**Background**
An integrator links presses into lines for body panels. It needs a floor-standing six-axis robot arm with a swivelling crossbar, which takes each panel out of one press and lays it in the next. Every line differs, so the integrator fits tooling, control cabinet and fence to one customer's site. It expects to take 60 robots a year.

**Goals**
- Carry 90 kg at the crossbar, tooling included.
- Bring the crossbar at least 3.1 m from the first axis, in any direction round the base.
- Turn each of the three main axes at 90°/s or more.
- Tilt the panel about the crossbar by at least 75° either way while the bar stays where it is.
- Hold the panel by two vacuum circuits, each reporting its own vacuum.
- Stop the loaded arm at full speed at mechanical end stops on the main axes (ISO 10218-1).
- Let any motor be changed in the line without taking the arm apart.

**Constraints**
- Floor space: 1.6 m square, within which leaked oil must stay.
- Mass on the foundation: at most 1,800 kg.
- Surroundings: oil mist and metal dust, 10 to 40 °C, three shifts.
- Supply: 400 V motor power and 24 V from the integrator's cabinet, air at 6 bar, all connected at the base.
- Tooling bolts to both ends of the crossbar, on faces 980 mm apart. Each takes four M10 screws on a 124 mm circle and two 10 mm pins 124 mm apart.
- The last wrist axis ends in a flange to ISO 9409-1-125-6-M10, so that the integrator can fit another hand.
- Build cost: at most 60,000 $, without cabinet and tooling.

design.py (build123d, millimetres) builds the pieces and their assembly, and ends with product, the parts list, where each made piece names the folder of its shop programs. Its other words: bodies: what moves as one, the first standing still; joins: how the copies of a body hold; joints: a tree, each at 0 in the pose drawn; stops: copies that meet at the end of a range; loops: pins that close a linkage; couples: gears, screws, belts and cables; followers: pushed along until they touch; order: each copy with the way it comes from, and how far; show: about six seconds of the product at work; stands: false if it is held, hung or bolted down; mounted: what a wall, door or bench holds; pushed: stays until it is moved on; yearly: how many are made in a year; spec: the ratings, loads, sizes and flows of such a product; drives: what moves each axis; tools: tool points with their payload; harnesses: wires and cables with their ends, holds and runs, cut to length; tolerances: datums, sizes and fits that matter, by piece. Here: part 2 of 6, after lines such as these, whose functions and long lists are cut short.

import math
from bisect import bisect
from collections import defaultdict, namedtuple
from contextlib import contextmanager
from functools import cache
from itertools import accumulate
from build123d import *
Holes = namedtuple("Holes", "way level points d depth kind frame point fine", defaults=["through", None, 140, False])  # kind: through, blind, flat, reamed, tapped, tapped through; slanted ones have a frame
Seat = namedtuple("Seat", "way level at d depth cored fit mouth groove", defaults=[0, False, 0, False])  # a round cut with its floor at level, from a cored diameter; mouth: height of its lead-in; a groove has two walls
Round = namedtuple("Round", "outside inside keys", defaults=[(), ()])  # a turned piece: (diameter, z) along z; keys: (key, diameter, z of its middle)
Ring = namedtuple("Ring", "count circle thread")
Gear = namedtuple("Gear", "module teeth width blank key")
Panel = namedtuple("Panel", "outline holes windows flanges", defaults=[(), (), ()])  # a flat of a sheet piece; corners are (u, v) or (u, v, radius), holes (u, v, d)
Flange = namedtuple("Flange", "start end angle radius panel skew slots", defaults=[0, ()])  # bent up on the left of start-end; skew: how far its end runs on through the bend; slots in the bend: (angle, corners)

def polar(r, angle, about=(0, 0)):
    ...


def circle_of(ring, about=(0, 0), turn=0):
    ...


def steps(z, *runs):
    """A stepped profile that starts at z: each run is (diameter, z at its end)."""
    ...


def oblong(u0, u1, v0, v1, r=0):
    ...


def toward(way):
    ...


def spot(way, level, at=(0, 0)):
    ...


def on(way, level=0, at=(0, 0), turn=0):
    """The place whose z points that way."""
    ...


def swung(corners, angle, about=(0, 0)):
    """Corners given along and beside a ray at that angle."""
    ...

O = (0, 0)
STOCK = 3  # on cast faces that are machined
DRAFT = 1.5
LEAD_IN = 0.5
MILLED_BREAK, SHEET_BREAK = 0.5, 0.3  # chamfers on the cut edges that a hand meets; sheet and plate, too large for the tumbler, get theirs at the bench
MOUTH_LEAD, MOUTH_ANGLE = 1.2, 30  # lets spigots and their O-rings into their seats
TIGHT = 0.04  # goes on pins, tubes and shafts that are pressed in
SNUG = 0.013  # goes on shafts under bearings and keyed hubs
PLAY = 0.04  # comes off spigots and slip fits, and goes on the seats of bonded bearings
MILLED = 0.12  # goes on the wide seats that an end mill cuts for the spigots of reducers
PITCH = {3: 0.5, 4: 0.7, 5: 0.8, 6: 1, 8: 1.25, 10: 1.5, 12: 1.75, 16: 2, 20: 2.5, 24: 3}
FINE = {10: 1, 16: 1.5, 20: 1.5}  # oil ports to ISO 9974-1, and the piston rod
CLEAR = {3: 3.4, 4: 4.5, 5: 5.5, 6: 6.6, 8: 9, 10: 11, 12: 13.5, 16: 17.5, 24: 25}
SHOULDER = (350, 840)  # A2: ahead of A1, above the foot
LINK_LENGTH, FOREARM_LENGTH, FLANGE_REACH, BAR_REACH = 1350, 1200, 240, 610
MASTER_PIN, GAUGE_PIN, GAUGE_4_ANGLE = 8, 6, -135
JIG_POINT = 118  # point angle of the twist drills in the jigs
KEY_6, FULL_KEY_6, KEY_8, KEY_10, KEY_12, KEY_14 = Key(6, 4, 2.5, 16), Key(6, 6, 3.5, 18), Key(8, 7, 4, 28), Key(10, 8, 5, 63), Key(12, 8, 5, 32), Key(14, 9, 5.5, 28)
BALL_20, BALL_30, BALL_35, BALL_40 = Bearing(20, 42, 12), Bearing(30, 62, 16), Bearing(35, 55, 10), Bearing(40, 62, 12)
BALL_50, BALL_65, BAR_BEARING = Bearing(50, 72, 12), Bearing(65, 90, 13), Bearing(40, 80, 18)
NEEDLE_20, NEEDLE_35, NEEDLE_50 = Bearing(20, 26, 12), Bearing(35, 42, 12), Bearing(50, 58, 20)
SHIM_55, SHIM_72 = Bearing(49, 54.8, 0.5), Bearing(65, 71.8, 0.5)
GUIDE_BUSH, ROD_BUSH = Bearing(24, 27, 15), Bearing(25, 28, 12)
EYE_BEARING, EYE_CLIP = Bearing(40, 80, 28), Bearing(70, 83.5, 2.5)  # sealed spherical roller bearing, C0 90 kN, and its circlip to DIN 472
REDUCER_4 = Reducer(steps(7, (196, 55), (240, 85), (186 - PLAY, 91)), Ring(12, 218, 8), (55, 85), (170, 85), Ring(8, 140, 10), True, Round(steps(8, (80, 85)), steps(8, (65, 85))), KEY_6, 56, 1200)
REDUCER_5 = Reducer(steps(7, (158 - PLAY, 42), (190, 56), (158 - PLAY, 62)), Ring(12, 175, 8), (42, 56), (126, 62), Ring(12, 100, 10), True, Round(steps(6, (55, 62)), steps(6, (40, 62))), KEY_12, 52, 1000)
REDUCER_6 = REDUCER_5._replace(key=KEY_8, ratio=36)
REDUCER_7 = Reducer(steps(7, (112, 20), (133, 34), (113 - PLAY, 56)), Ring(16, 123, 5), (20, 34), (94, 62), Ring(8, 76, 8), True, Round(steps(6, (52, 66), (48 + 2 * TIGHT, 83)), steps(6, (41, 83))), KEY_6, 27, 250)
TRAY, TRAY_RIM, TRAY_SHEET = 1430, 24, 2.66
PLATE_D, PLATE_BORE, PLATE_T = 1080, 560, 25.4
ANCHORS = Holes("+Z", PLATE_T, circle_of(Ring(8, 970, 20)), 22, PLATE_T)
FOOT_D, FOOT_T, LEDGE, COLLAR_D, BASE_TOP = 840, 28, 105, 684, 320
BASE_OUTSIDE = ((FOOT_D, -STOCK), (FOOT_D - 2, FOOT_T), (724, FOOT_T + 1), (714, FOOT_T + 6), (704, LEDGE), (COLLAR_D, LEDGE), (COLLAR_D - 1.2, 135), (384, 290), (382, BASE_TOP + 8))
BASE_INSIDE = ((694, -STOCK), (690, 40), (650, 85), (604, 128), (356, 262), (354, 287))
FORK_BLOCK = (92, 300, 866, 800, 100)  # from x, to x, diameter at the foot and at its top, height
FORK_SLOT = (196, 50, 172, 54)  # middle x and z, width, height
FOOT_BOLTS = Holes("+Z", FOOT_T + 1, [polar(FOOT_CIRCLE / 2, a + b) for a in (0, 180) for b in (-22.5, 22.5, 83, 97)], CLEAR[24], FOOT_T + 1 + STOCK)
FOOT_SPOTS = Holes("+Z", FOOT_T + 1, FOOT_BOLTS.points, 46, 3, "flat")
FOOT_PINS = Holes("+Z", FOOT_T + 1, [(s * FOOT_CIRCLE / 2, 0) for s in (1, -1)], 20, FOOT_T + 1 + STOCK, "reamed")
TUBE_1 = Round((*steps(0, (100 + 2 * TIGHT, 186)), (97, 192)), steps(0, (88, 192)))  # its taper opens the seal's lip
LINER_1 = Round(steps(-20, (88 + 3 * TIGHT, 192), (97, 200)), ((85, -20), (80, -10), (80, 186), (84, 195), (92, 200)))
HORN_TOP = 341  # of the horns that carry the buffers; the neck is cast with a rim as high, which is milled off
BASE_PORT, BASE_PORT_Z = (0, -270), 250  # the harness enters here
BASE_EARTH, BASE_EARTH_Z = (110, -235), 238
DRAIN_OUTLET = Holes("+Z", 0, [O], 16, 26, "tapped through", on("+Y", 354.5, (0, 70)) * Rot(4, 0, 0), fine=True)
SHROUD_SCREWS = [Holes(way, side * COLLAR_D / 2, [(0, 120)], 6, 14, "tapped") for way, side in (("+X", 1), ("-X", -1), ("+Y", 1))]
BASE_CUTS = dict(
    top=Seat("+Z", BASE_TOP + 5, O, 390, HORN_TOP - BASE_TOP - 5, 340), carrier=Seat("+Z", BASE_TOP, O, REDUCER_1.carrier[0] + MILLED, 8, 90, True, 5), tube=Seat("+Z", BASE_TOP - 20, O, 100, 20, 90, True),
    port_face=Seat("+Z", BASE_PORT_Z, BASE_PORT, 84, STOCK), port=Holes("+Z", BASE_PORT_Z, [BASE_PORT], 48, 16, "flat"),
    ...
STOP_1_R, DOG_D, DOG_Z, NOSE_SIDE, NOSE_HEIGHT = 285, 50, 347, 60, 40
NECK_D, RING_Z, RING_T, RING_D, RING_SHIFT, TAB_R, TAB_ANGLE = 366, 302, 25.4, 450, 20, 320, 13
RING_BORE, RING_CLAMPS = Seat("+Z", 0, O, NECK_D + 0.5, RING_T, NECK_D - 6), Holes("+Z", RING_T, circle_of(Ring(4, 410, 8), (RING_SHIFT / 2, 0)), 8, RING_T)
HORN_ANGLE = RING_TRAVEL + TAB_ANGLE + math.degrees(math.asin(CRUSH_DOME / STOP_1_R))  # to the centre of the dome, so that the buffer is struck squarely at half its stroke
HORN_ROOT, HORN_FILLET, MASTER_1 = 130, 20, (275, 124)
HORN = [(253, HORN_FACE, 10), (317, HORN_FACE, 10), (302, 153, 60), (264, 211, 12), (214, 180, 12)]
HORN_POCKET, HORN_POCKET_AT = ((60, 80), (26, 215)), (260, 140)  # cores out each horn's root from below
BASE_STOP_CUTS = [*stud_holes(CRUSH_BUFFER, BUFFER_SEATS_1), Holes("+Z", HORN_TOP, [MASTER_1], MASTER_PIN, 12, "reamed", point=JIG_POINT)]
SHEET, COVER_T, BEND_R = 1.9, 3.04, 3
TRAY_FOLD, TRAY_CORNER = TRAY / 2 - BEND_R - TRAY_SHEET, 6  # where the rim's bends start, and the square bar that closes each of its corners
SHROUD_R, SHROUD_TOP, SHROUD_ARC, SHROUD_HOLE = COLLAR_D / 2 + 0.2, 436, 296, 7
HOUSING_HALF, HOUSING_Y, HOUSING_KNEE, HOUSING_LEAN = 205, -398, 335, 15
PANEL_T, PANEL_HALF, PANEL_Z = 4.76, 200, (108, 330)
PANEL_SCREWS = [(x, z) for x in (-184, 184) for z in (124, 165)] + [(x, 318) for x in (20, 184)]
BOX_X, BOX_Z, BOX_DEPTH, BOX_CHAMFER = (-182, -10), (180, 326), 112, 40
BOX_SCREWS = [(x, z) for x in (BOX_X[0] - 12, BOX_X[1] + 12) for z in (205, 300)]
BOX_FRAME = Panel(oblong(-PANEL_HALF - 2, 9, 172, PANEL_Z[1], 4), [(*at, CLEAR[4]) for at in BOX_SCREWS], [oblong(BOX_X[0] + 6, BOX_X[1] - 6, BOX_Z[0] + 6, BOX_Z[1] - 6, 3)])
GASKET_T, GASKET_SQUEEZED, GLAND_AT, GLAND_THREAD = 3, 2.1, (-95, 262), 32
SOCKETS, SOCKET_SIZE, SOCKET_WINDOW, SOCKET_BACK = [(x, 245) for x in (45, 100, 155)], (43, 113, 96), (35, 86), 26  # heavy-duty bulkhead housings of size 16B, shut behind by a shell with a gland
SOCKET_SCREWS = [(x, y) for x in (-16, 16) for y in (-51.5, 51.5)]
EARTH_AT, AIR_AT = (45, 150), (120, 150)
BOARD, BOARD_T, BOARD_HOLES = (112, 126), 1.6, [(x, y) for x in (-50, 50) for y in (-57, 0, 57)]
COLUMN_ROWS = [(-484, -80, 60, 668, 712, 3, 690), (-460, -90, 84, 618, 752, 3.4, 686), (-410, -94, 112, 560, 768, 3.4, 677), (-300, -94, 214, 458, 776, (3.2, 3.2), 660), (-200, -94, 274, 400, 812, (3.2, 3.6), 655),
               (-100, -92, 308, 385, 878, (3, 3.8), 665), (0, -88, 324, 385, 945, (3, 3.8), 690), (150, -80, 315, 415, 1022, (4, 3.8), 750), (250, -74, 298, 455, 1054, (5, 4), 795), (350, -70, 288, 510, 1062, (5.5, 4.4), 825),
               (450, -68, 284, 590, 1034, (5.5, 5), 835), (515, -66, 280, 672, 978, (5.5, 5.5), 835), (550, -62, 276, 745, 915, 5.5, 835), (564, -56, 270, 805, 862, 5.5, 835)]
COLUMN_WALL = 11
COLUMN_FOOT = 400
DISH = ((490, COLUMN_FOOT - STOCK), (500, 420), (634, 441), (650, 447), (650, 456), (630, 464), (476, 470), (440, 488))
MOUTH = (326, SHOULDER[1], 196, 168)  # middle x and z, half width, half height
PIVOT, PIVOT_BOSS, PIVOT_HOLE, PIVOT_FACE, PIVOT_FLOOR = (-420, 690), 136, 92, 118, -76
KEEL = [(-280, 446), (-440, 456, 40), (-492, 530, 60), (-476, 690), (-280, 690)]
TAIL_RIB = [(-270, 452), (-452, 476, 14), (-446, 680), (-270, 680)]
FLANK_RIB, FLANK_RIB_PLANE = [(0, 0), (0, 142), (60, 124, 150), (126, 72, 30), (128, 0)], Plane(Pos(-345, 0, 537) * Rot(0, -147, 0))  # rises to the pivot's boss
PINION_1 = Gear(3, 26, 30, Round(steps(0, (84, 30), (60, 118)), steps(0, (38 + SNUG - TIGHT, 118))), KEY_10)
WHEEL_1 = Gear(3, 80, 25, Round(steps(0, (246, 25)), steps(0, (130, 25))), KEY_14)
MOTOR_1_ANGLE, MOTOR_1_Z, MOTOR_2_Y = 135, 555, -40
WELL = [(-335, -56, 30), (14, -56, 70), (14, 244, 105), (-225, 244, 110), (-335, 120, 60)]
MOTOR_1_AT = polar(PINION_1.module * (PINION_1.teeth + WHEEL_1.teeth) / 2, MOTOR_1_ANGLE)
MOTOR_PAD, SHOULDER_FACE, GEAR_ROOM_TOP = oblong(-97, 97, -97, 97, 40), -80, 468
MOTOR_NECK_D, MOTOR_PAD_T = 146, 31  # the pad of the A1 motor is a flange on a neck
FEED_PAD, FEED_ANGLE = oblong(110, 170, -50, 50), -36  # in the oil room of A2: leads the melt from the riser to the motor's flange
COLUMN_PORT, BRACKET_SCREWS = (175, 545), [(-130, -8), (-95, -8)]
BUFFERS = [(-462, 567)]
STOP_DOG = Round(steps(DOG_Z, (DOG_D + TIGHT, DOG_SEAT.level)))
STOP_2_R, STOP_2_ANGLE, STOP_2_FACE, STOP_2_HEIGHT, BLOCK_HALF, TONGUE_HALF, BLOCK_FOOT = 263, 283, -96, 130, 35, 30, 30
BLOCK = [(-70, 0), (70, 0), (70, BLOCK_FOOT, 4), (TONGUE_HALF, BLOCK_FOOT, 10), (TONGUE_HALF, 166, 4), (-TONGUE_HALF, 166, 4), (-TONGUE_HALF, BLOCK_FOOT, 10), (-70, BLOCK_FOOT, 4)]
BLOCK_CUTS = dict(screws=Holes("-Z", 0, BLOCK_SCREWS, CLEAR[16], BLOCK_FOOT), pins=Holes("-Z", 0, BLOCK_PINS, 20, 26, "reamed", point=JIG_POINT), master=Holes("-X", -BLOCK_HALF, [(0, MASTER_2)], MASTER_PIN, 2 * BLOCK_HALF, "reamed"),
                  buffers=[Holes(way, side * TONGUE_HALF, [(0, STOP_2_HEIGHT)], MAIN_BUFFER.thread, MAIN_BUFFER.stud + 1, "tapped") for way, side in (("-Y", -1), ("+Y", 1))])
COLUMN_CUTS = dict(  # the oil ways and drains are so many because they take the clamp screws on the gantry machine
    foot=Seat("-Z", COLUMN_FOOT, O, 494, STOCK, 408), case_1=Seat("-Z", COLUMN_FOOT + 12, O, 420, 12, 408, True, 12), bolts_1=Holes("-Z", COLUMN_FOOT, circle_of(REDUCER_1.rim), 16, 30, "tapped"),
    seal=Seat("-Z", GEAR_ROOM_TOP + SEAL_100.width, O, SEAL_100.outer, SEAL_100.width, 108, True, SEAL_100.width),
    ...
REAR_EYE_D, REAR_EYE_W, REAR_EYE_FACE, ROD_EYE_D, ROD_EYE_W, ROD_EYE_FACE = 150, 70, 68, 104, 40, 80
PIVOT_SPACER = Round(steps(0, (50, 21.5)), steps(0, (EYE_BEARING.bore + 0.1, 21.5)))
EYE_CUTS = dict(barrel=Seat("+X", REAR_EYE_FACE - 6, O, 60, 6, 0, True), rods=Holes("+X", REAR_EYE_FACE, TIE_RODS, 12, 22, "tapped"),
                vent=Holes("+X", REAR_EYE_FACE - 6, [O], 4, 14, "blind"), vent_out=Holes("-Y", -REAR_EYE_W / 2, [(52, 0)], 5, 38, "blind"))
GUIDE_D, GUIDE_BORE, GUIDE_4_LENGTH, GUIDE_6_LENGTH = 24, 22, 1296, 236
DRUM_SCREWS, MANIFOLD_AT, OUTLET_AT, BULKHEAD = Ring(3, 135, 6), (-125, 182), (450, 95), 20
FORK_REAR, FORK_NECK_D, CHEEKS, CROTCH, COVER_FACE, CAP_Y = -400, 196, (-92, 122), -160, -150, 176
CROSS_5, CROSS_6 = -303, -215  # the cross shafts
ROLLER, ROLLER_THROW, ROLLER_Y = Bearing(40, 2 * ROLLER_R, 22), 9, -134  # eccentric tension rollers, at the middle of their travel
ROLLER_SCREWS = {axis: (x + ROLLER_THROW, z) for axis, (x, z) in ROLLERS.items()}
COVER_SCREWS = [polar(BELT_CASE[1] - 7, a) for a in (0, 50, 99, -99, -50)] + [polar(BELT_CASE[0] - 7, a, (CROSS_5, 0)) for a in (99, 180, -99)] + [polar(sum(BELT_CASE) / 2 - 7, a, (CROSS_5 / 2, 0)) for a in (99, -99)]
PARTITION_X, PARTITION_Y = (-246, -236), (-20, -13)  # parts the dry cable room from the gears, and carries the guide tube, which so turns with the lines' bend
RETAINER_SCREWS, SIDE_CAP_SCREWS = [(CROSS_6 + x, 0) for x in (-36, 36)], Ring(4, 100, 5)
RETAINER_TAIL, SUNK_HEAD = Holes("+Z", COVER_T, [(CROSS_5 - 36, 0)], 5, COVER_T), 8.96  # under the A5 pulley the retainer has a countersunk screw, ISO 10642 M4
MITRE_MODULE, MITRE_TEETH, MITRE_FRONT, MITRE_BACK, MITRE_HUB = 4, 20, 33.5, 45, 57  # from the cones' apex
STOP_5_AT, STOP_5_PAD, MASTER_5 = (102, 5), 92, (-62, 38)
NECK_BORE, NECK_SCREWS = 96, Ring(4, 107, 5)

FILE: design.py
FORK_CUTS = dict(
    rim=Seat("-X", FORK_REAR - 5, O, 204, STOCK, 160), carrier=Seat("-X", FORK_REAR, O, REDUCER_4.carrier[0] + MILLED, 8, 90, True, 5), plate_rim=Seat("-X", FORK_REAR + 14, O, 117, 14, 90), plate=Seat("-X", FORK_REAR + 40, O, NECK_BORE, 26, 90, True, 26),
    bolts=Holes("-X", FORK_REAR, circle_of(REDUCER_4.hub), 10, 20, "tapped"), plate_screws=Holes("-X", FORK_REAR + 14, circle_of(NECK_SCREWS), 5, 10, "tapped"), guide=Holes("-X", PARTITION_X[0], [O], GUIDE_D, 11, "reamed"),
    flange=Seat("-Y", -112, O, 192, 23, 150), case=Seat("-Y", CHEEKS[0] + 1, O, 158 + MILLED, 21, 150, True, 21), case_bolts=Holes("-Y", -112, circle_of(REDUCER_5.rim), 8, 20, "tapped through"),
    floors=[Seat("-Y", -132, (x, 0), 92, STOCK) for x in (CROSS_5, (CROSS_5 + CROSS_6) / 2, CROSS_6)], hubs=Holes("-Y", -135, [(CROSS_5, 0), (CROSS_6, 0)], 36, 89, "flat"),
    bearings=[Seat("-Y", -MITRE_HUB, (x, 0), BALL_20.outer, 75, 36, True) for x in (CROSS_5, CROSS_6)],
    roller_faces=[Seat("-Y", ROLLER_Y, at, 60, 1) for at in ROLLER_SCREWS.values()], rollers=Holes("-Y", ROLLER_Y, list(ROLLER_SCREWS.values()), 10, 20, "tapped"),
    master=Holes("+Y", CAP_Y, [MASTER_5], MASTER_PIN, CAP_Y - CHEEKS[1], "reamed"),
    retainer=Holes("-Y", -132, RETAINER_SCREWS, 5, 12, "tapped"), retainer_tail=Holes("-Y", -132, RETAINER_TAIL.points, 4, 11, "tapped"), cover=Holes("-Y", COVER_FACE, COVER_SCREWS, 5, 12, "tapped"),
    cap=Seat("+Y", CAP_Y, O, 124, STOCK, 82), journal=Seat("+Y", 126, O, BALL_50.outer + PLAY, 13, 64, True), cap_screws=Holes("+Y", CAP_Y, circle_of(SIDE_CAP_SCREWS), 5, 12, "tapped"))
# Along the fork's x: the neck plate carries the middle shaft and the bell the inner one, each right behind its mitre gear. A shim behind each outer ring sets the mesh
SHOULDER_5, SHOULDER_6 = (x - MITRE_HUB - b.width - shim.width for x, b, shim in ((CROSS_5, BALL_50, SHIM_72), (CROSS_6, BALL_35, SHIM_55)))
NECK_BACK, NECK_JOINT, BELL_BORE, BELL_FLAT = FORK_REAR + 5.5, FORK_REAR + 10, 86, (-32, -362)  # the flat clears the cross shaft's gear: y, from x
NECK_PLATE = Round(steps(NECK_BACK, (116, NECK_JOINT), (BELL_BORE - 2 * PLAY, CROSS_5 - MITRE_HUB)), steps(NECK_BACK, (66, SHOULDER_5), (BALL_50.outer + PLAY, CROSS_5 - MITRE_HUB)))
BELL = Round(steps(NECK_JOINT, (116, FORK_CUTS["plate_rim"].level), (NECK_BORE - PLAY, BELL_FLAT[1]), (NECK_BORE - 1, CROSS_6 - MITRE_HUB)),
             steps(NECK_JOINT, (BELL_BORE, -294), (50, SHOULDER_6), (BALL_35.outer + PLAY, CROSS_6 - MITRE_HUB)))
NECK_HOLES, BELL_HOLES = (Holes("-Z", z, circle_of(NECK_SCREWS), CLEAR[5], 4.5) for z in (NECK_BACK, NECK_JOINT))
CROSS_SHAFT_5 = Round(steps(0, (20 + SNUG, 31), (26, 82), (20 + SNUG, 119)), (), [(KEY_6, 20, 10), (FULL_KEY_6, 20, 108)])
CROSS_SHAFT_6 = Round(steps(0, (20 + SNUG, 31), (26, 82), (20 + SNUG, 141)), (), [(KEY_6, 20, 10), (FULL_KEY_6, 20, 130)])
CENTRE_SHAFT = Round(steps(0, (20 + SNUG, 141)), (), CROSS_SHAFT_6.keys)
QUILL = Round(steps(0, (40 + TIGHT, 52), (40 + SNUG, 76)), steps(0, (24, 64), (NEEDLE_20.outer, 76)), [(KEY_12, 40, 24), (KEY_6, 40, 66)])
JOURNAL = Round(steps(0, (48 + 2 * TIGHT, 18), (BALL_50.bore + SNUG, 36), (57, 39)), ((40, 0), (40, 31), (46, 39)))

# Swing housing and tool flange
SWING_ROWS = [(-94, -70, 114, -92, 92, 3.4), (15, -70, 114, -92, 92, 3.4), (80, -80, 100, -86, 86, 2.6), (150, -86, 86, -86, 86, 2)]
SWING_FACE = 165
SWING_CUTS = dict(
    side=Seat("-Y", -75, O, 164, 8, 116), carrier=Seat("-Y", -70, O, REDUCER_5.carrier[0] + MILLED, 13, 0, True, 5), hub=Holes("-Y", -78, [O], 36, 32, "flat"), bearing=Seat("-Y", -MITRE_HUB, O, BALL_20.outer + PLAY, 13, 36, True),
    bolts=Holes("-Y", -70, circle_of(REDUCER_5.hub), 10, 17, "tapped"), journal=Seat("+Y", 102, O, 48, 17, 44, True),
    front=Seat("+X", SWING_FACE, O, 198, STOCK, 120), case=Seat("+X", SWING_FACE - 14, O, 158 + MILLED, 14, 120, True, 14), case_bolts=Holes("+X", SWING_FACE, circle_of(REDUCER_6.rim), 8, 15, "tapped"),
    guide=Holes("+X", 30, [O], GUIDE_D, 12, "reamed"), master=[Holes("+Y", 119, [MASTER_5], MASTER_PIN, 12, "reamed"), Holes("-Y", -95, [(156, 0)], GAUGE_PIN, 8, "reamed")])
BEARING_SLEEVE = Round(((76, 0), (76, 74), (96, 86), (158 - PLAY, 86), (158 - PLAY, 94)), steps(0, (BALL_40.outer + PLAY, 12), (56, 92), (130, 94)))
INPUT_6 = Round(steps(0, (35 + SNUG, 23), (46, 31), (40 + SNUG, 45), (40 - PLAY / 2, 178)), steps(0, (GUIDE_BUSH.outer, 178)), [(KEY_6, 35, 11), (KEY_8, 40, 150)])
TOOL_FLANGE = Round(steps(0, (160, 24)), steps(0, (REDUCER_6.carrier[0] + PLAY, 5), (44, 17), (80, 24)))  # ISO 9409-1-125-6-M10
TOOL_SCREWS = Ring(6, 125, 10)
TOOL_PIN = (TOOL_SCREWS.circle / 2, 0)
FLANGE_CUTS = [Holes("+Z", 24, circle_of(REDUCER_6.hub), 10, 19, "tapped through"), Holes("+Z", 24, circle_of(TOOL_SCREWS), 10, 24, "tapped through"), Holes("+Z", 24, [TOOL_PIN], 10, 11, "reamed")]
FLANGE_GAUGE = Holes("-X", -80, [(0, 14)], GAUGE_PIN, 8, "reamed", point=JIG_POINT)

# Hand: x runs from the wrist centre to the crossbar, y along the bar
ADAPTER = Round(((80 - 2 * PLAY, -6), (80 - 2 * PLAY, 0), (216, 0), (200, 48)), steps(-6, (44, 12), (160, 48)))
ADAPTER_SCREWS, SLIP_RING_SCREWS = [polar(90, a + b) for a in (90, 270) for b in (-18, 0, 18)], Ring(3, 90, 5)
ADAPTER_PINS, LINK_PINS = [polar(90, a) for a in (45, 225)], [(0, -58), (0, 58)]  # carry the torque of A6, so all are round; each pair is reamed through the hand plate, screwed on
ADAPTER_PIN_HOLES = Holes("+Z", 48, ADAPTER_PINS, 12, 13, "reamed", point=JIG_POINT)
ADAPTER_CUTS = [Holes("+Z", 12, circle_of(TOOL_SCREWS), CLEAR[10], 12), Holes("+Z", 12, [TOOL_PIN], 10, 12, "reamed"), Holes("+Z", 48, ADAPTER_SCREWS, 8, 18, "tapped"), ADAPTER_PIN_HOLES,
                Holes("+Z", 12, circle_of(SLIP_RING_SCREWS), 5, 12, "tapped through"), Holes("+X", 106, [(0, 30)], 22, 28), Holes("-X", -106, [(0, 30)], 22, 28)]
SLIP_RING_D, SLIP_RING_LENGTH = 70, 104  # it reaches through the hand plate into the link
HAND_PLATE_X, HAND_PLATE_T = FLANGE_REACH + 48, 12.7
HAND_FACE = HAND_PLATE_X + HAND_PLATE_T
HAND_PLATE = [(-310, -150, 12), (-20, -150, 12), (10, -108, 12), (190, -108, 12), (190, -50, 12), (70, 104, 40), (-70, 104, 40), (-190, -60, 20), (-310, -60, 12)]
# The spur gears of A7 lie ahead of its reducer, which divides their play down to about one minute of arc at the bar
PINION_7 = Gear(2.5, 28, 18, Round(steps(0, (75, 18), (40, 37)), steps(0, (25, 37))), KEY_8)
IDLER_7 = Gear(2.5, 38, 17, Round(steps(0, (100, 17), (38, 24.6)), steps(0, (NEEDLE_20.outer, 24.6))), None)
WHEEL_7 = Gear(2.5, 36, 16, Round(steps(0, (95, 16)), steps(0, (REDUCER_7.input.outside[-1][0] + PLAY, 16))), KEY_6)
IDLER_X = BAR_REACH - WHEEL_7.module * (WHEEL_7.teeth + IDLER_7.teeth) / 2
PINION_X = IDLER_X - IDLER_7.module * (IDLER_7.teeth + PINION_7.teeth) / 2
HAND_HALF, HAND_R, CHEEK_T, GEAR_FLOOR, OUTPUT_7 = 52, 71, 28, 27, -38
CHEEK_SCREWS, CHEEK_PINS, LINK_SCREWS = [(x, z) for x in (435, 562) for z in (-59, 59)], [(535, z) for z in (-60, 60)], [(y, z) for y in (-36, 36) for z in (-54, 54)]
GEARBOX_SCREWS, GEARBOX_LENGTH, GEARBOX_RATIO = Ring(4, 135, 8), 115, 3
RIM_7 = OUTPUT_7 + REDUCER_7.rim_z[1]
HAND_LINK_CUTS = dict(
    pocket=Seat("-X", HAND_FACE + 60, O, SLIP_RING_D + 4, 60),
    rear=[Holes("-X", HAND_FACE, LINK_SCREWS, 10, 23, "tapped"), Holes("-X", HAND_FACE, LINK_PINS, 12, 13, "reamed", point=JIG_POINT)], window=Seat("-Y", GEAR_FLOOR - 8, (PINION_X, 0), 96, 71), pin=Holes("+Y", GEAR_FLOOR, [(IDLER_X, 0)], 18, 20, "reamed"),
    rim=Seat("-Y", RIM_7, (BAR_REACH, 0), 134, HAND_HALF + RIM_7), case=Seat("+Y", RIM_7 - 1, (BAR_REACH, 0), 113 + MILLED, GEAR_FLOOR - RIM_7 + 1, 0, True), case_bolts=Holes("-Y", RIM_7, circle_of(REDUCER_7.rim, (BAR_REACH, 0)), 5, 13, "tapped"),
    screws=[Holes(way, side * HAND_HALF, CHEEK_SCREWS, 8, 15, "tapped") for way, side in (("+Y", 1), ("-Y", -1))], pins=Holes("+Y", HAND_HALF, CHEEK_PINS, 8, 12, "reamed"))
IDLER_PIN = Round(steps(0, (18 + TIGHT + SNUG, 20), (20 + SNUG, 45), (20 - PLAY, 55)))
HUB_START = HAND_HALF + BAR_BEARING.width
HUB_SHAFT = Round(steps(-105.5, (40 + SNUG, -HUB_START), (58, OUTPUT_7 - 12), (94, OUTPUT_7), (52.1 - PLAY, OUTPUT_7 + 5), (40 + SNUG, 105.5)), (), [(KEY_12, 40, z) for z in (-88, 88)])
BAR_D, BAR_WALL, BAR_HALF, CAP_D = 140, 6, 490, 158
BAR_SEAT, BAR_SEAT_DEPTH, SPIGOT_LENGTH = 130, 67, 65  # bored in both ends of each tube
BAR_SPIGOT = BAR_SEAT - 2 * PLAY  # a sliding fit carries the bending, and the screws the torque, so that the bar comes apart
BAR_HUB = Round(steps(0, (58, 12), (BAR_D + 6, 24), (BAR_SPIGOT, 24 + SPIGOT_LENGTH)), steps(0, (40 - TIGHT, 36), (114, 24 + SPIGOT_LENGTH)))
BAR_START, BAR_LENGTH = HUB_START + 24, 340
COUPLING = Round(((BAR_SPIGOT, -SPIGOT_LENGTH), (BAR_SPIGOT, 0), (CAP_D, 0), (CAP_D, 50), (CAP_D - 10, BAR_HALF - BAR_START - BAR_LENGTH)), steps(-SPIGOT_LENGTH, (114, 9), (BULKHEAD + 2, 17), (80, 56)))
COUPLING_CUTS = [Holes("+Z", 56, circle_of(Ring(4, 124, 10)), 10, 20, "tapped"), Holes("+Z", 56, [(s * 62, 0) for s in (1, -1)], 10, 15, "reamed")]  # for the tooling
SUCTION_ENTRY = on("+Y", BAR_D / 2, (0, 240))
BAR_SCREWS, BAR_SIDES = (32, BAR_LENGTH - 32), (("+X", 1), ("-X", -1), ("+Y", 1), ("-Y", -1))
EJECTORS, EJECTOR = [(-98, -118), (-245, -118)], (140, 124, 74)  # y and z; height, width, depth
EJECTOR_SCREWS, HAND_COVER_SCREWS = [(-40, -8), (40, -8)], [(HAND_PLATE_X + HAND_PLATE_T / 2, y) for y in (50, 160)]
HAND_PLATE_CUTS = [Holes("+X", HAND_FACE, ADAPTER_SCREWS, CLEAR[8], HAND_PLATE_T), Holes("+X", HAND_FACE, LINK_SCREWS, CLEAR[10], HAND_PLATE_T),
                   Holes("+X", HAND_FACE, [(y + u, z + v) for y, z in EJECTORS for u, v in EJECTOR_SCREWS], CLEAR[6], HAND_PLATE_T), Holes("-Z", -108, HAND_COVER_SCREWS, 5, 13, "tapped"),
                   Holes("-X", HAND_PLATE_X, LINK_PINS, 12, HAND_PLATE_T, "reamed"), Holes("+X", HAND_FACE, ADAPTER_PINS, 12, HAND_PLATE_T, "reamed")]


# Features
CUT = Mode.SUBTRACT
BOTTOM = (Align.CENTER, Align.CENTER, Align.MIN)


def listed(cuts):
    """Holes and seats out of any nest of lists and tables."""
    if isinstance(cuts, (Holes, Seat)):
        return [cuts]
    return [cut for each in (cuts.values() if isinstance(cuts, dict) else cuts) for cut in listed(each)]


def figure(corners):
    """A sketch through corners (u, v) or (u, v, radius)."""
    with BuildSketch() as sketch:
        points = [c[:2] for c in corners]
        Polygon(*(points if sum(a[0] * b[1] - a[1] * b[0] for a, b in zip(points, points[1:] + points[:1])) > 0 else points[::-1]), align=None)
        for c in corners:
            if len(c) > 2 and c[2]:
                fillet(sketch.vertices().sort_by_distance((*c[:2], 0))[0], c[2])
    return sketch.sketch


def oval(x0, r0, x1, r1):
    """A sketch round two circles on its x axis."""
    angle = math.degrees(math.acos((r0 - r1) / (x1 - x0)))
    a, b, c, d = polar(r0, angle, (x0, 0)), polar(r0, -angle, (x0, 0)), polar(r1, -angle, (x1, 0)), polar(r1, angle, (x1, 0))
    with BuildSketch() as sketch:
        with BuildLine():
            ThreePointArc(a, (x0 - r0, 0), b)
            Line(b, c)
            ThreePointArc(c, (x1 + r1, 0), d)
            Line(d, a)
        make_face()
    return sketch.sketch


def across(axis, level, sketch):
    """The sketch laid square to an axis, with its u and v on the two others."""
    return Pos(spot("+" + axis, level)) * (dict(X=Plane.YZ, Y=Plane.XZ, Z=Plane.XY)[axis] * sketch)


def prism(axis, start, end, sketch, mode=Mode.ADD):
    return extrude(across(axis, start, sketch), end - start, dir=toward("+" + axis), mode=mode)


def rod(axis, start, end, d, at=O, mode=Mode.ADD):
    with Locations(on("+" + axis, min(start, end), at)):
        return Cylinder(d / 2, abs(end - start), align=BOTTOM, mode=mode)


def boss(axis, root, tip, d, at=O, mode=Mode.ADD):
    """A round boss or pocket with draft, d across at its tip."""
    with Locations(on(("+" if tip > root else "-") + axis, root, at)):
        return Cone(d / 2 + abs(tip - root) * math.tan(math.radians(DRAFT)), d / 2, abs(tip - root), align=BOTTOM, mode=mode)


def pad(axis, root, tip, corners, mode=Mode.ADD):
    """A pad or pocket with draft, which has these corners at its root."""
    return extrude(across(axis, root, figure(corners)), abs(tip - root), dir=toward(("+" if tip > root else "-") + axis), taper=DRAFT * (-1 if mode == CUT else 1), mode=mode)


def revolved(outside, inside=(), at=Location(), mode=Mode.ADD):
    """The solid between two profiles of (diameter, z)."""
    inside = inside or ((0, outside[0][1]), (0, outside[-1][1]))
    half = Plane.XZ * figure([(d / 2, z) for d, z in (*outside, *inside[::-1])])
    return add(at * Solid.revolve(half.face(), 360, Axis.Z), mode=mode)


def led_in(profile, side):
    """The profile with a chamfer at both ends and at each shoulder; side is 1 outside, -1 inside."""
    if not profile:
        return ()
    ends = [(profile[0][0] - 9 * side, profile[0][1]), *profile, (profile[-1][0] - 9 * side, profile[-1][1])]
    out = []
    for (d0, z0), (d, z), (d1, z1) in zip(ends, ends[1:], ends[2:]):
        if any(z == a[1] == b[1] or z == c[1] == e[1] for a, b, c, e in zip(profile, profile[1:], profile[2:], profile[3:]) if a[0] * side > b[0] * side == c[0] * side < e[0] * side):
            out.append((d, z))  # the walls of a groove stay square
        elif z0 == z and d1 == d and (d - d0) * side > 2.9:
            out += [(d - 2 * LEAD_IN * side, z), (d, z + LEAD_IN)]
        elif d0 == d and z1 == z and (d - d1) * side > 2.9:
            out += [(d, z - LEAD_IN), (d - 2 * LEAD_IN * side, z)]
        else:
            out.append((d, z))
    return tuple(out)


def turned(piece):
    revolved(led_in(piece.outside, 1), led_in(piece.inside, -1))
    keyseats(piece)


def keyseats(piece):
    for key, d, z in piece.keys:
        with BuildSketch() as seat:
            with Locations((0, z)):
                SlotOverall(key.length, key.width, rotation=90)
        prism("X", d / 2 - key.sunk, d / 2 + 1, seat.sketch, CUT)


def keyway_top(key, d):
    return d / 2 - key.sunk + key.height + 0.2


def keyway(key, d, start, end):
    prism("Z", start, end, figure(oblong(0, keyway_top(key, d), -key.width / 2, key.width / 2)), CUT)


def fitted_key(key, d, start, end):
    prism("Z", start, end, figure(oblong(d / 2 - key.sunk, d / 2 - key.sunk + key.height, -key.width / 2, key.width / 2)))


def thread_pitch(holes):
    return (FINE if holes.fine else PITCH).get(holes.d, 0)


def drilled_depth(holes):
    """How deep the drill's full diameter goes."""
    return holes.depth + dict(tapped=2 * thread_pitch(holes), reamed=0 if holes.point == JIG_POINT else 1.5).get(holes.kind, 0)


def drill_size(holes):
    if holes.kind.startswith("tapped"):
        return round(holes.d - thread_pitch(holes) + 0.01, 1)
    return round(holes.d) - (0.2 if holes.d < 13 else 0.5) if holes.kind == "reamed" else holes.d


def machined(*cuts):
    """Cuts seats and holes. Threads are plain, at their major diameter."""
    tools = []
    for cut in listed(cuts):
        if isinstance(cut, Seat):
            tools.append(Solid.make_cylinder(cut.d / 2, cut.depth + 0.01, Plane(on(cut.way, cut.level, cut.at))))
            if cut.mouth:
                slope = math.tan(math.radians(MOUTH_ANGLE))
                tools.append(Solid.make_cone(cut.d / 2 - slope, cut.d / 2 + (MOUTH_LEAD + 0.2) * slope, MOUTH_LEAD + 1.2, Plane(on(cut.way, cut.level, cut.at)).offset(cut.mouth - MOUTH_LEAD - 1)))
            continue
        half = [(0, 0.01), (cut.d / 2, 0.01), (cut.d / 2, -cut.depth)]
        if cut.kind in ("tapped", "reamed"):
            half += [(drill_size(cut) / 2, -depth) for depth in sorted({cut.depth, drilled_depth(cut)})]
        point = drill_size(cut) / 2 * math.tan(math.radians(90 - cut.point / 2)) * (cut.kind in ("tapped", "reamed", "blind"))
        tool = Solid.revolve((Plane.XZ * figure([*half, (0, -drilled_depth(cut) - point)])).face(), 360, Axis.Z)
        tools += [tool.moved((cut.frame or Location()) * on(cut.way, cut.level, at)) for at in cut.points]
    if tools:
        add(tools, mode=CUT)

def section(x, y0, y1, z0, z1, n, mid, slope):
    """The outline across X at x. n: 2 an ellipse, 6 nearly square, above and below mid; both halves lean in from mid by slope."""
    y, half, edges = (y0 + y1) / 2, (y1 - y0) / 2, []
    for high, power in zip((z1 - mid, z0 - mid), n):
        lean = min(slope * abs(high), 0.6 * half)
        turns = [k * math.pi / 400 for k in range(401)]
        rise = [abs(math.sin(t)) ** (2 / power) if 0 < k < 400 else 0 for k, t in enumerate(turns)]
        fine = [(y + (half - lean * r) * math.copysign(abs(math.cos(t)) ** (2 / power), math.cos(t)), mid + high * r) for t, r in zip(turns, rise)]
        run = [0, *accumulate(math.dist(a, b) for a, b in zip(fine, fine[1:]))]
        spots = [(bisect(run, s := run[-1] * k / 12) - 1, s) for k in range(1, 12)]
        points = [fine[0], *([a + (b - a) * (s - run[i]) / (run[i + 1] - run[i]) for a, b in zip(fine[i], fine[i + 1])] for i, s in spots), fine[-1]]
        ways = [Vector(0, -lean, way * high).normalized() * (run[-1] / 12) for way in (1, -1)]
        edges.append(Edge.make_spline([Vector(x, *p) for p in points], ways, parameters=list(range(13)), scale=False))
    return Wire(edges)


def barrel_end(row, depth, about):
    """Rows that close an end over depth, round about "y" or "z"."""
    x, y0, y1, z0, z1, n, mid = row
    y, out = (y0 + y1) / 2, []
    for f in (0.12, 0.2, 0.3, 0.4, 0.5, 0.6, 0.7, 0.8, 0.87, 0.93, 0.97, 0.99, 1):
        fy, fz = (1, f) if about == "y" else (f, 1 - (1 - f) ** 4 * 0.5)
        out.append((x + depth * (1 - math.sqrt(1 - f * f)), y + (y0 - y) * fy, y + (y1 - y) * fy, mid + (z0 - mid) * fz, mid + (z1 - mid) * fz, n, mid))
    return out


def evenly(rows):
    """Rows at even steps, on curves through the given ones that never overshoot them."""
    flat = [(*r[:5], *(r[5] if isinstance(r[5], tuple) else (r[5], r[5])), r[6]) for r in rows]
    spans = [math.hypot(b[0] - a[0], max(abs(v - u) for u, v in zip(a[1:5], b[1:5]))) for a, b in zip(flat, flat[1:])]
    rates = [[(v - u) / h for u, v in zip(a, b)] for a, b, h in zip(flat, flat[1:], spans)]
    slopes = [rates[0], *([2 * p * q / (p + q) if p * q > 0 else 0 for p, q in zip(a, b)] for a, b in zip(rates, rates[1:])), rates[-1]]
    out, count = [], min(max(round(sum(spans) / 35), 16), 40)
    for i in range(count):
        s, k = i * sum(spans) / (count - 1), 0
        while k < len(spans) - 1 and s > spans[k]:
            s, k = s - spans[k], k + 1
        t, h = s / spans[k], spans[k]
        r = [(1 + 2 * t) * (1 - t) ** 2 * a + t * (1 - t) ** 2 * h * p + t * t * (3 - 2 * t) * b + t * t * (t - 1) * h * q for a, b, p, q in zip(flat[k], flat[k + 1], slopes[k], slopes[k + 1])]
        out.append((*r[:5], (r[5], r[6]), r[7]))
    return out


def sculpted(rows, wall=0, start=None, end=None, draft=DRAFT, at=Plane.XY):
    """A smooth solid through rows; with wall, the room inside it. start, end: (depth, "y" or "z") closes that end as a barrel."""
    rows = [(*r[:6], r[6] if len(r) > 6 else 0) for r in rows]
    if wall:
        near = [(rows[max(k - 1, 0)], rows[min(k + 1, len(rows) - 1)]) for k in range(len(rows))]
        rows = [(r[0], *(r[i] + wall * math.hypot(1, (b[i] - a[i]) / (b[0] - a[0])) * (1 if i % 2 else -1) for i in range(1, 5)), *r[5:]) for r, (a, b) in zip(rows, near)]
    if start:
        rows = barrel_end(rows[0], *start) + rows[1:]
    if end:
        rows = rows[:-1] + barrel_end(rows[-1], -end[0], end[1])[::-1]
    return Solid.make_loft([at * section(*r, math.tan(math.radians(draft))) for r in evenly(rows)])


def panel_sketch(panel):
    with BuildSketch() as sketch:
        add(figure(panel.outline))
        for u, v, d in panel.holes:
            with Locations((u, v)):
                Circle(d / 2, mode=CUT)
        for window in panel.windows:
            add(figure(window), mode=CUT)
    return sketch.sketch


def bend_section(flange, width, t, deburred):
    """Cut along the bend's axis, the chamfer of an edge that runs askew is longer."""
    if not deburred:
        return figure(oblong(0, width, 0, t))
    c, long = SHEET_BREAK, SHEET_BREAK * math.hypot(1, flange.skew / (math.radians(flange.angle) * flange.radius))
    return figure([(c, 0), (width - long, 0), (width, c), (width, t - c), (width - long, t), (c, t), (0, t - c), (0, c)])


def flange_edge(flange):
    (u0, v0), (u1, v1) = flange.start[:2], flange.end[:2]
    return Pos(u0, v0) * Rot(0, 0, math.degrees(math.atan2(v1 - v0, u1 - u0))), math.hypot(u1 - u0, v1 - v0)


def deburred_flat(panel, t, hinged):
    """A flat with its outline broken on both sides, but for where a bend goes on; a hinged one has a bend along its u axis too."""
    flat = Solid.extrude(panel_sketch(panel).face(), (0, 0, t))
    bends = [Plane(flange_edge(flange)[0]) for flange in panel.flanges] + [Plane.XY] * hinged
    outline = [edge for side in flat.faces().filter_by(Plane.XY) for edge in side.outer_wire().edges()]
    free = [edge for edge in outline if all(abs(bend.to_local_coords(edge.center()).Y) > 0.01 for bend in bends)]
    return flat.chamfer(SHEET_BREAK, None, free) if free else flat


def folded(panel, t, at=Location(), deburred=False, hinged=False):
    """A flat of sheet from z = 0 to t, then each of its flanges with its bend."""
    if deburred:
        add(at * deburred_flat(panel, t, hinged))
    else:
        extrude(at * panel_sketch(panel), t, dir=Plane(at).z_dir)
    for flange in panel.flanges:
        edge, length = flange_edge(flange)
        centre = Pos(0, 0, t + flange.radius if flange.angle > 0 else -flange.radius)
        bent = [at * edge * centre * Rot(flange.angle * k / 12, 0, 0) * centre.inverse() for k in range(13)]
        cuts = [place * (Plane.XZ * bend_section(flange, length + flange.skew * k / 12, t, deburred)) for k, place in enumerate(bent)]
        if flange.skew:
            loft([c.face() for c in cuts])
        else:
            axis = Plane(at * edge * centre)
            add(Solid.revolve(cuts[0].face(), abs(flange.angle), Axis(axis.origin, axis.x_dir * math.copysign(1, flange.angle))))
        for angle, corners in flange.slots:
            extrude(at * edge * centre * Rot(angle, 0, 0) * centre.inverse() * figure(corners), 2 * t, both=True, mode=CUT)
        folded(flange.panel, t, bent[-1], deburred, True)


BACKLASH, MITRE_BACKLASH = 0.05, 0.08  # comes off each gear's teeth


def half_gap(module, teeth, r, backlash=BACKLASH):
    """Half the angle of a 20 degree involute tooth gap at radius r."""
    involute = lambda a: math.tan(a) - a
    base = module * teeth / 2 * math.cos(math.radians(20))
    return math.degrees((math.pi / 2 + backlash / module) / teeth - involute(math.radians(20)) + involute(math.acos(min(base / r, 1))))


def spur_gear(gear):
    """A turned blank with involute teeth from z = 0, a tooth on +x, and its keyway."""
    pitch = gear.module * gear.teeth / 2
    root, tip = pitch - 1.25 * gear.module, pitch + 1.1 * gear.module
    start = max(root, pitch * math.cos(math.radians(20)))
    flank = [polar(r, half_gap(gear.module, gear.teeth, r)) for r in (start + (tip - start) * k / 4 for k in range(5))]
    foot = polar(root, half_gap(gear.module, gear.teeth, start))
    with BuildSketch() as gap:
        with BuildLine():
            Spline(*flank)
            Polyline((foot[0], 0), foot, *flank[:start > root])
            Line(flank[-1], (tip + 1, 0))
            mirror(about=Plane.XZ)
        make_face()
    with BuildPart() as part:
        turned(gear.blank)
        if gear.key:
            keyway(gear.key, round(gear.blank.inside[0][0]), 0, gear.blank.inside[-1][1])
        with PolarLocations(0, gear.teeth, 180 / gear.teeth):
            add(Solid.extrude(gap.face(), (0, 0, gear.width)), mode=CUT)
    return part.part


def round_piece(piece, *cuts):
    with BuildPart() as part:
        turned(piece)
        machined(cuts)
    return part.part


def sheet_piece(panel, t=SHEET, deburred=False):
    with BuildPart() as part:
        folded(panel, t, deburred=deburred)
    return part.part


def finished(casting, *cuts):
    with BuildPart() as part:
        add(casting)
        machined(cuts)
    return part.part


# Floor and base
def rim(length, height, relief=0):
    return Panel([(0, 0), (length, 0), (length - relief, height), (relief, height)])


def tub(corners, height, t):
    """A floor with a wall bent up on each side; the corners run clockwise."""
    edges = list(zip(corners, corners[1:] + corners[:1]))
    return Panel(corners, flanges=[Flange(a, b, 90, BEND_R, rim(math.dist(a, b), height - BEND_R - t)) for a, b in edges])


def tray_panel():
    half = TRAY_FOLD
    return tub([(-half, -half), (-half, half), (half, half), (half, -half)], TRAY_RIM, TRAY_SHEET)._replace(holes=[(*at, ANCHORS.d) for at in ANCHORS.points])


def make_tray():
    return sheet_piece(tray_panel(), TRAY_SHEET, deburred=True)


def make_tray_corner():
    with BuildPart() as part:
        Box(TRAY_CORNER, TRAY_CORNER, TRAY_RIM, align=(Align.MIN, Align.MIN, Align.MIN))
    return part.part


FLOOR_CUTS = [Holes("+Z", PLATE_T, FOOT_BOLTS.points, 24, PLATE_T, "tapped through"), Holes("+Z", PLATE_T, FOOT_PINS.points, FOOT_PINS.d, PLATE_T, "reamed")]


def make_floor_plate():
    with BuildPart() as part:
        revolved(steps(0, (PLATE_D, PLATE_T)), steps(0, (PLATE_BORE, PLATE_T)))
        chamfer(part.edges().filter_by(GeomType.CIRCLE), SHEET_BREAK)
        machined(ANCHORS, FLOOR_CUTS)
    return part.part


@cache
def base_skin():
    x0, x1, low_d, top_d, height = FORK_BLOCK
    with BuildPart() as blocks:
        for side in (1, -1):
            prism("Y", -low_d, low_d, figure([(side * (x0 - 4), -STOCK), (side * (x1 + 8), -STOCK), (side * x1, height, 12), (side * x0, height, 12)]))
        revolved(((low_d, -STOCK), (top_d, height + 1)), mode=Mode.INTERSECT)
    with BuildPart() as part:
        revolved(BASE_OUTSIDE)
        revolved(((380, BASE_TOP + 6), (378, HORN_TOP)), ((350, BASE_TOP + 6), (352, HORN_TOP)))
        add(blocks.part)
        for side in (1, -1):
            pad("Z", HORN_ROOT, HORN_TOP, swung([(u, side * v, r) for u, v, r in HORN], 90 + side * HORN_ANGLE))
            fillet(part.edges(Select.NEW), HORN_FILLET)
        boss("Z", 140, BASE_PORT_Z + STOCK, 80, BASE_PORT)
        boss("Z", 190, BASE_EARTH_Z + STOCK, 28, BASE_EARTH)
    return part.part


@cache
def base_room():
    x, z, width, height = FORK_SLOT
    with BuildPart() as part:
        revolved(BASE_INSIDE)
        rod("Z", 280, BASE_TOP + 8, 90)
        boss("Z", 120, BASE_PORT_Z - 14, 58, BASE_PORT)
        for side in (1, -1):
            prism("Y", -FOOT_D / 2 - 10, FOOT_D / 2 + 10, figure(oblong(side * x - width / 2, side * x + width / 2, z - height / 2, z + height / 2, 18)))
            revolved(HORN_POCKET, at=Rot(0, 0, 90 + side * HORN_ANGLE) * Pos(HORN_POCKET_AT[0], side * HORN_POCKET_AT[1]))
    return part.part


def make_base_frame():
    with BuildPart() as part:
        add(base_skin())
        add(base_room(), mode=CUT)
        split(bisect_by=Plane.XY)
        revolved(steps(RING_Z, (NECK_D + 30, BASE_TOP + 8)), steps(RING_Z, (NECK_D, BASE_TOP + 8)), mode=CUT)
        machined(FOOT_BOLTS, FOOT_SPOTS, FOOT_PINS, BASE_CUTS, DRAIN_OUTLET, SHROUD_SCREWS, BASE_STOP_CUTS)
    return part.part


def make_shroud():
    with BuildPart() as part:
        with BuildSketch(Plane.XZ.rotated((0, 0, 90 - SHROUD_ARC / 2))):
            add(figure(oblong(SHROUD_R, SHROUD_R + SHEET, LEDGE, SHROUD_TOP)))
        revolve(axis=Axis.Z, revolution_arc=SHROUD_ARC)
        chamfer(part.edges().filter_by(lambda edge: edge.length > 2 * SHEET), SHEET_BREAK)
        machined([Holes(h.way, h.level * 1.02, h.points, SHROUD_HOLE, 12) for h in SHROUD_SCREWS])
    return part.part


def housing_panel():
    """The front lies in the sketch, u across and v down from the floor; sides, brow and top fold back to the shroud."""
    half, back = HOUSING_HALF - BEND_R - SHEET, BEND_R + SHEET
    low, knee, outer = -LEDGE - 1, -HOUSING_KNEE, SHROUD_R + SHEET + 0.1
    deep = -HOUSING_Y - math.sqrt(outer ** 2 - (HOUSING_HALF - SHEET) ** 2) - back
    high, rise = low - knee, SHROUD_TOP - HOUSING_KNEE
    side = [(0, 0), (high, 0), (high + rise, rise * math.tan(math.radians(HOUSING_LEAN))), (high + rise, deep), (0, deep)]
    top = Panel([(0, 0), (2 * half, 0), (2 * half, 76), (half + 110, 22, 330), (half - 110, 22, 330), (0, 76)])
    brow = Panel(oblong(0, 2 * half, 0, 98), flanges=[Flange((0, 98), (2 * half, 98), 90 - HOUSING_LEAN, BEND_R, top)])
    return Panel(oblong(-half, half, knee, low), [(x, -z, 6.4) for x, z in PANEL_SCREWS] + [(x, -z, 5) for x, z in BOX_SCREWS[:2]], [oblong(-168, 174, -306, -128, 8)],
                 [Flange((half, low), (half, knee), 90, BEND_R, Panel(side)), Flange((-half, knee), (-half, low), 90, BEND_R, Panel([(high - u, v) for u, v in side])), Flange((half, knee), (-half, knee), HOUSING_LEAN, BEND_R, brow)])


def make_connection_housing():
    return sheet_piece(housing_panel(), deburred=True)


PANEL_THREADS = Holes("+Z", PANEL_T, BOX_SCREWS + [(x + u, z + v) for x, z in SOCKETS for u, v in SOCKET_SCREWS], 4, PANEL_T, "tapped through")


def connector_panel():
    u, v = (size / 2 for size in SOCKET_WINDOW)
    windows = [oblong(x - u, x + u, z - v, z + v, 3) for x, z in SOCKETS]
    return Panel(oblong(-PANEL_HALF - 2, PANEL_HALF + 2, *PANEL_Z, 4), [(*at, CLEAR[5]) for at in PANEL_SCREWS] + [(*EARTH_AT, 8.4), (*AIR_AT, BULKHEAD + 1), (*GLAND_AT, GLAND_THREAD + 0.4)], windows)


def make_connector_panel():
    return finished(sheet_piece(connector_panel(), PANEL_T, deburred=True), PANEL_THREADS)


def converter_box_panel():
    """The front lies in the sketch, u across and v down; one side is chamfered, and both end on the frame."""
    back, half_bend = BEND_R + SHEET, (BEND_R + SHEET) * math.tan(math.radians(22.5))
    u0, u1, v0, v1 = BOX_X[0] + BOX_CHAMFER + half_bend, BOX_X[1] - back, SHEET - BOX_Z[1], -SHEET - BOX_Z[0]
    high, slant = v1 - v0, BOX_CHAMFER * math.sqrt(2) - 2 * half_bend
    chamfer_ = Panel(oblong(0, high, 0, slant), flanges=[Flange((0, slant), (high, slant), 45, BEND_R, rim(high, BOX_WALL - BOX_CHAMFER - half_bend))])
    return Panel(oblong(u0, u1, v0, v1), [(BOARD_AT[0] + x, -BOARD_AT[1] + y, 4.2) for x, y in BOARD_HOLES], (),
                 [Flange((u0, v0), (u0, v1), 45, BEND_R, chamfer_), Flange((u1, v1), (u1, v0), 90, BEND_R, rim(high, BOX_WALL - back))])


BOARD_AT = ((BOX_X[0] + BOX_CHAMFER + BOX_X[1]) / 2 - 1.5, sum(BOX_Z) / 2)
BOX_WALL = BOX_DEPTH - GASKET_SQUEEZED - COVER_T
BOX_END = Panel([(BOX_X[0], BOX_WALL), (BOX_X[0], BOX_CHAMFER, BEND_R + SHEET), (BOX_X[0] + BOX_CHAMFER, 0, BEND_R + SHEET), (BOX_X[1], 0, BEND_R + SHEET), (BOX_X[1], BOX_WALL)])


def make_converter_box():
    return sheet_piece(converter_box_panel())


def make_box_end():
    return sheet_piece(BOX_END)


def make_box_frame():
    return sheet_piece(BOX_FRAME, COVER_T)


def make_box_gasket():
    return sheet_piece(BOX_FRAME, GASKET_T)


def make_converter_board():
    return sheet_piece(Panel(oblong(-BOARD[0] / 2, BOARD[0] / 2, -BOARD[1] / 2, BOARD[1] / 2), [(*at, 3.2) for at in BOARD_HOLES]), BOARD_T)


def make_cable_tube_a1():
    return round_piece(TUBE_1)


def make_tube_liner_a1():
    return round_piece(LINER_1)


def stop_ring_blank():
    with BuildSketch() as sketch:
        with Locations((RING_SHIFT, 0)):
            Circle(RING_D / 2)
        add(figure([O, (*polar(TAB_R, -TAB_ANGLE), 4), (TAB_R + 8, -40), (TAB_R + 8, 40), (*polar(TAB_R, TAB_ANGLE), 4)]))
        fillet([v for v in sketch.vertices() if RING_D / 2 < v.X < STOP_1_R], 20)
        Circle(RING_BORE.cored / 2, mode=CUT)
    return sketch.sketch


def make_stop_ring():
    with BuildPart() as part:
        extrude(stop_ring_blank(), RING_T)
        machined(RING_BORE, RING_CLAMPS)
    return part.part


def make_stop_nose():
    with BuildPart() as part:
        Box(NOSE_SIDE, NOSE_SIDE, NOSE_HEIGHT, align=BOTTOM)
    return part.part


def make_stop_dog():
    return round_piece(STOP_DOG)


def make_centre_gear_a1():
    return spur_gear(WHEEL_1)


def make_pinion_a1():
    return spur_gear(PINION_1)


# Column
def mouth(grown=0):
    with BuildSketch() as sketch:
        with Locations(MOUTH[:2]):
            Ellipse(MOUTH[2] + grown, MOUTH[3] + grown)
    return sketch.sketch


@cache
def column_skin():
    with BuildPart() as part:
        add(sculpted(COLUMN_ROWS, draft=0))
        split(bisect_by=Plane.XY.offset(450))
        revolved(DISH)
        boss("Y", 70, SHOULDER_FACE - STOCK, 412, SHOULDER)
        boss("Y", -30, COLUMN_CUTS["pivot_face"].level - STOCK, PIVOT_BOSS, PIVOT)
        boss("Y", -30, PIVOT_FACE, PIVOT_BOSS - 2, PIVOT)
        prism("Y", -84, -34, figure(KEEL))
        prism("Y", 28, 50, figure(TAIL_RIB))
        extrude(FLANK_RIB_PLANE * figure(FLANK_RIB), 8, both=True)
        boss("Y", 20, SHOULDER_FACE, 84, COLUMN_PORT)
        for at in BUFFERS:
            boss("Y", -50, -99, 44, at)
        prism("Z", COLUMN_FOOT - STOCK, 450, figure([(-225, -70), (-225, 70), (-STOP_1_R - 38, 52, 34), (-STOP_1_R - 38, -52, 34)]))  # for the dog
        prism("Y", SHOULDER_FACE + 1, -30, figure(swung(oblong(180, STOP_2_R + 44, -80, 80, 14), STOP_2_ANGLE, SHOULDER)))
        pad("Y", SHOULDER_FACE + 2, STOP_2_FACE - STOCK, swung(oblong(STOP_2_R - 40, STOP_2_R + 40, -76, 76, 10), STOP_2_ANGLE, SHOULDER))
    return part.part


@cache
def column_room():
    """All that the cores take out: the hollow body, the motor well, the mouth and the gear room."""
    with BuildPart() as part:
        add(sculpted(COLUMN_ROWS[2:11], COLUMN_WALL, draft=0))
        prism("Y", -100, 340, figure([(-395, 462), (430, 462), (430, 760), (300, 760), (300, 1070), (-395, 1070)]), Mode.INTERSECT)
        rod("Z", 450, 490, 452, mode=CUT)
        rod("Y", -100, 200, PIVOT_BOSS - 16, PIVOT, CUT)
        prism("Y", -100, 340, mouth(COLUMN_WALL), CUT)
        rod("Y", -100, MOTOR_2_Y - 2, 560, SHOULDER, CUT)
        rod("Z", 450, MOTOR_1_Z, MOTOR_NECK_D, MOTOR_1_AT, CUT)
        prism("Z", MOTOR_1_Z - MOTOR_PAD_T, MOTOR_1_Z + STOCK, Pos(MOTOR_1_AT) * figure(MOTOR_PAD), CUT)
        for at in BRACKET_SCREWS:
            boss("Z", 480, MOTOR_1_Z + STOCK, 24, at, CUT)
        prism("Z", 690, 1070, figure(WELL))
        prism("Y", MOTOR_2_Y - 2, 335, mouth())
        rod("Y", MOTOR_2_Y - 2, MOTOR_2_Y + STOCK, 270, SHOULDER, CUT)
        rod("Y", SHOULDER_FACE - STOCK, -63, 316, SHOULDER)  # oil room behind the reducer
        rod("Y", -69, -60, 264, SHOULDER, CUT)
        prism("Y", -69, -60, figure(swung(FEED_PAD, FEED_ANGLE, SHOULDER)), CUT)
        rod("Y", SHOULDER_FACE, 0, 100, SHOULDER)
        rod("Y", COLUMN_CUTS["oil_ways"].level, 0, 170, SHOULDER)
        prism("Z", 600, 790, figure(oblong(150, 275, 85, 205, 25)))  # way for the motor's cables
        rod("Y", SHOULDER_FACE + 14, 60, 60, COLUMN_PORT)
        rod("Z", COLUMN_FOOT - STOCK, GEAR_ROOM_TOP, 410)
        rod("Z", 460, 500, 108)
        rod("Z", 460, 570, 90, MOTOR_1_AT)
        rod("Z", MOTOR_1_Z - 12, 570, 100, MOTOR_1_AT)
    return part.part


def pivot_pocket():
    with BuildPart() as part:
        boss("Y", 200, PIVOT_FLOOR, PIVOT_HOLE - 8, PIVOT)
    return part.part


BRACKET_Y, BRACKET_CLIP = -26, (-31, 730)


def bracket_panel():
    """Holds the harness over the middle of A1."""
    y, rise = BRACKET_Y + BEND_R, BRACKET_CLIP[1] - MOTOR_1_Z - COVER_T - BEND_R
    upright = Panel([(0, 0), (65, 0), (65, 15), (20, rise + 12, 10), (-59, rise + 12, 5), (-59, rise - 12, 5), (0, 10)], [(-80 - BRACKET_CLIP[0], rise, CLEAR[6])])
    return Panel([(-145, y), (-80, y), (-80, 4, 5), (-145, 4, 5)], [(*at, CLEAR[6]) for at in BRACKET_SCREWS], (), [Flange((-80, y), (-145, y), 90, BEND_R, upright)])


def make_harness_bracket():
    return sheet_piece(bracket_panel(), COVER_T)


def make_column():
    with BuildPart() as part:
        add(column_skin())
        add(column_room(), mode=CUT)
        add(pivot_pocket(), mode=CUT)
        machined(COLUMN_CUTS)
    return part.part


def make_stop_block():
    with BuildPart() as part:
        prism("X", -BLOCK_HALF, BLOCK_HALF, figure(BLOCK))
        machined(BLOCK_CUTS)
    return part.part


# Counterbalance
def eye_outline(d, face, half):
    with BuildSketch() as sketch:
        Circle(d / 2)
        add(figure(oblong(face, d, -d, d)), mode=CUT)
        add(figure(oblong(0, face, -half, half)))
        fillet([v for v in sketch.vertices() if abs(abs(v.Y) - half) < 0.01 and v.X < face - 1], 10)
    return sketch.sketch


def bearing_seat(width):
    """The outer ring lies between a shoulder and a circlip."""
    half = EYE_BEARING.width / 2
    return [Seat("-Y", half, O, EYE_BEARING.outer, width / 2 + half, 0, True, width / 2 + half), Seat("-Y", ROD_EYE_W / 2, O, EYE_CLIP.bore, ROD_EYE_W / 2 - half),
            Seat("-Y", -half, O, EYE_CLIP.outer, EYE_CLIP.width + 0.15, EYE_BEARING.outer, groove=True)]


REAR_EYE, ROD_EYE = (REAR_EYE_D, REAR_EYE_FACE, 52), (ROD_EYE_D, ROD_EYE_FACE, 20)
REAR_EYE_CUTS = [bearing_seat(REAR_EYE_W), Seat("+Y", ROD_EYE_W / 2 - 1, O, PIVOT_SPACER.outside[0][0] + 2, (REAR_EYE_W - ROD_EYE_W) / 2 + 1), EYE_CUTS]
ROD_EYE_CUTS = [bearing_seat(ROD_EYE_W), Holes("+X", ROD_EYE_FACE, [O], 20, 29, "tapped", fine=True)]


def make_rear_eye():
    with BuildPart() as part:
        prism("Y", -REAR_EYE_W / 2, REAR_EYE_W / 2, eye_outline(*REAR_EYE))
        machined(REAR_EYE_CUTS)
    return part.part
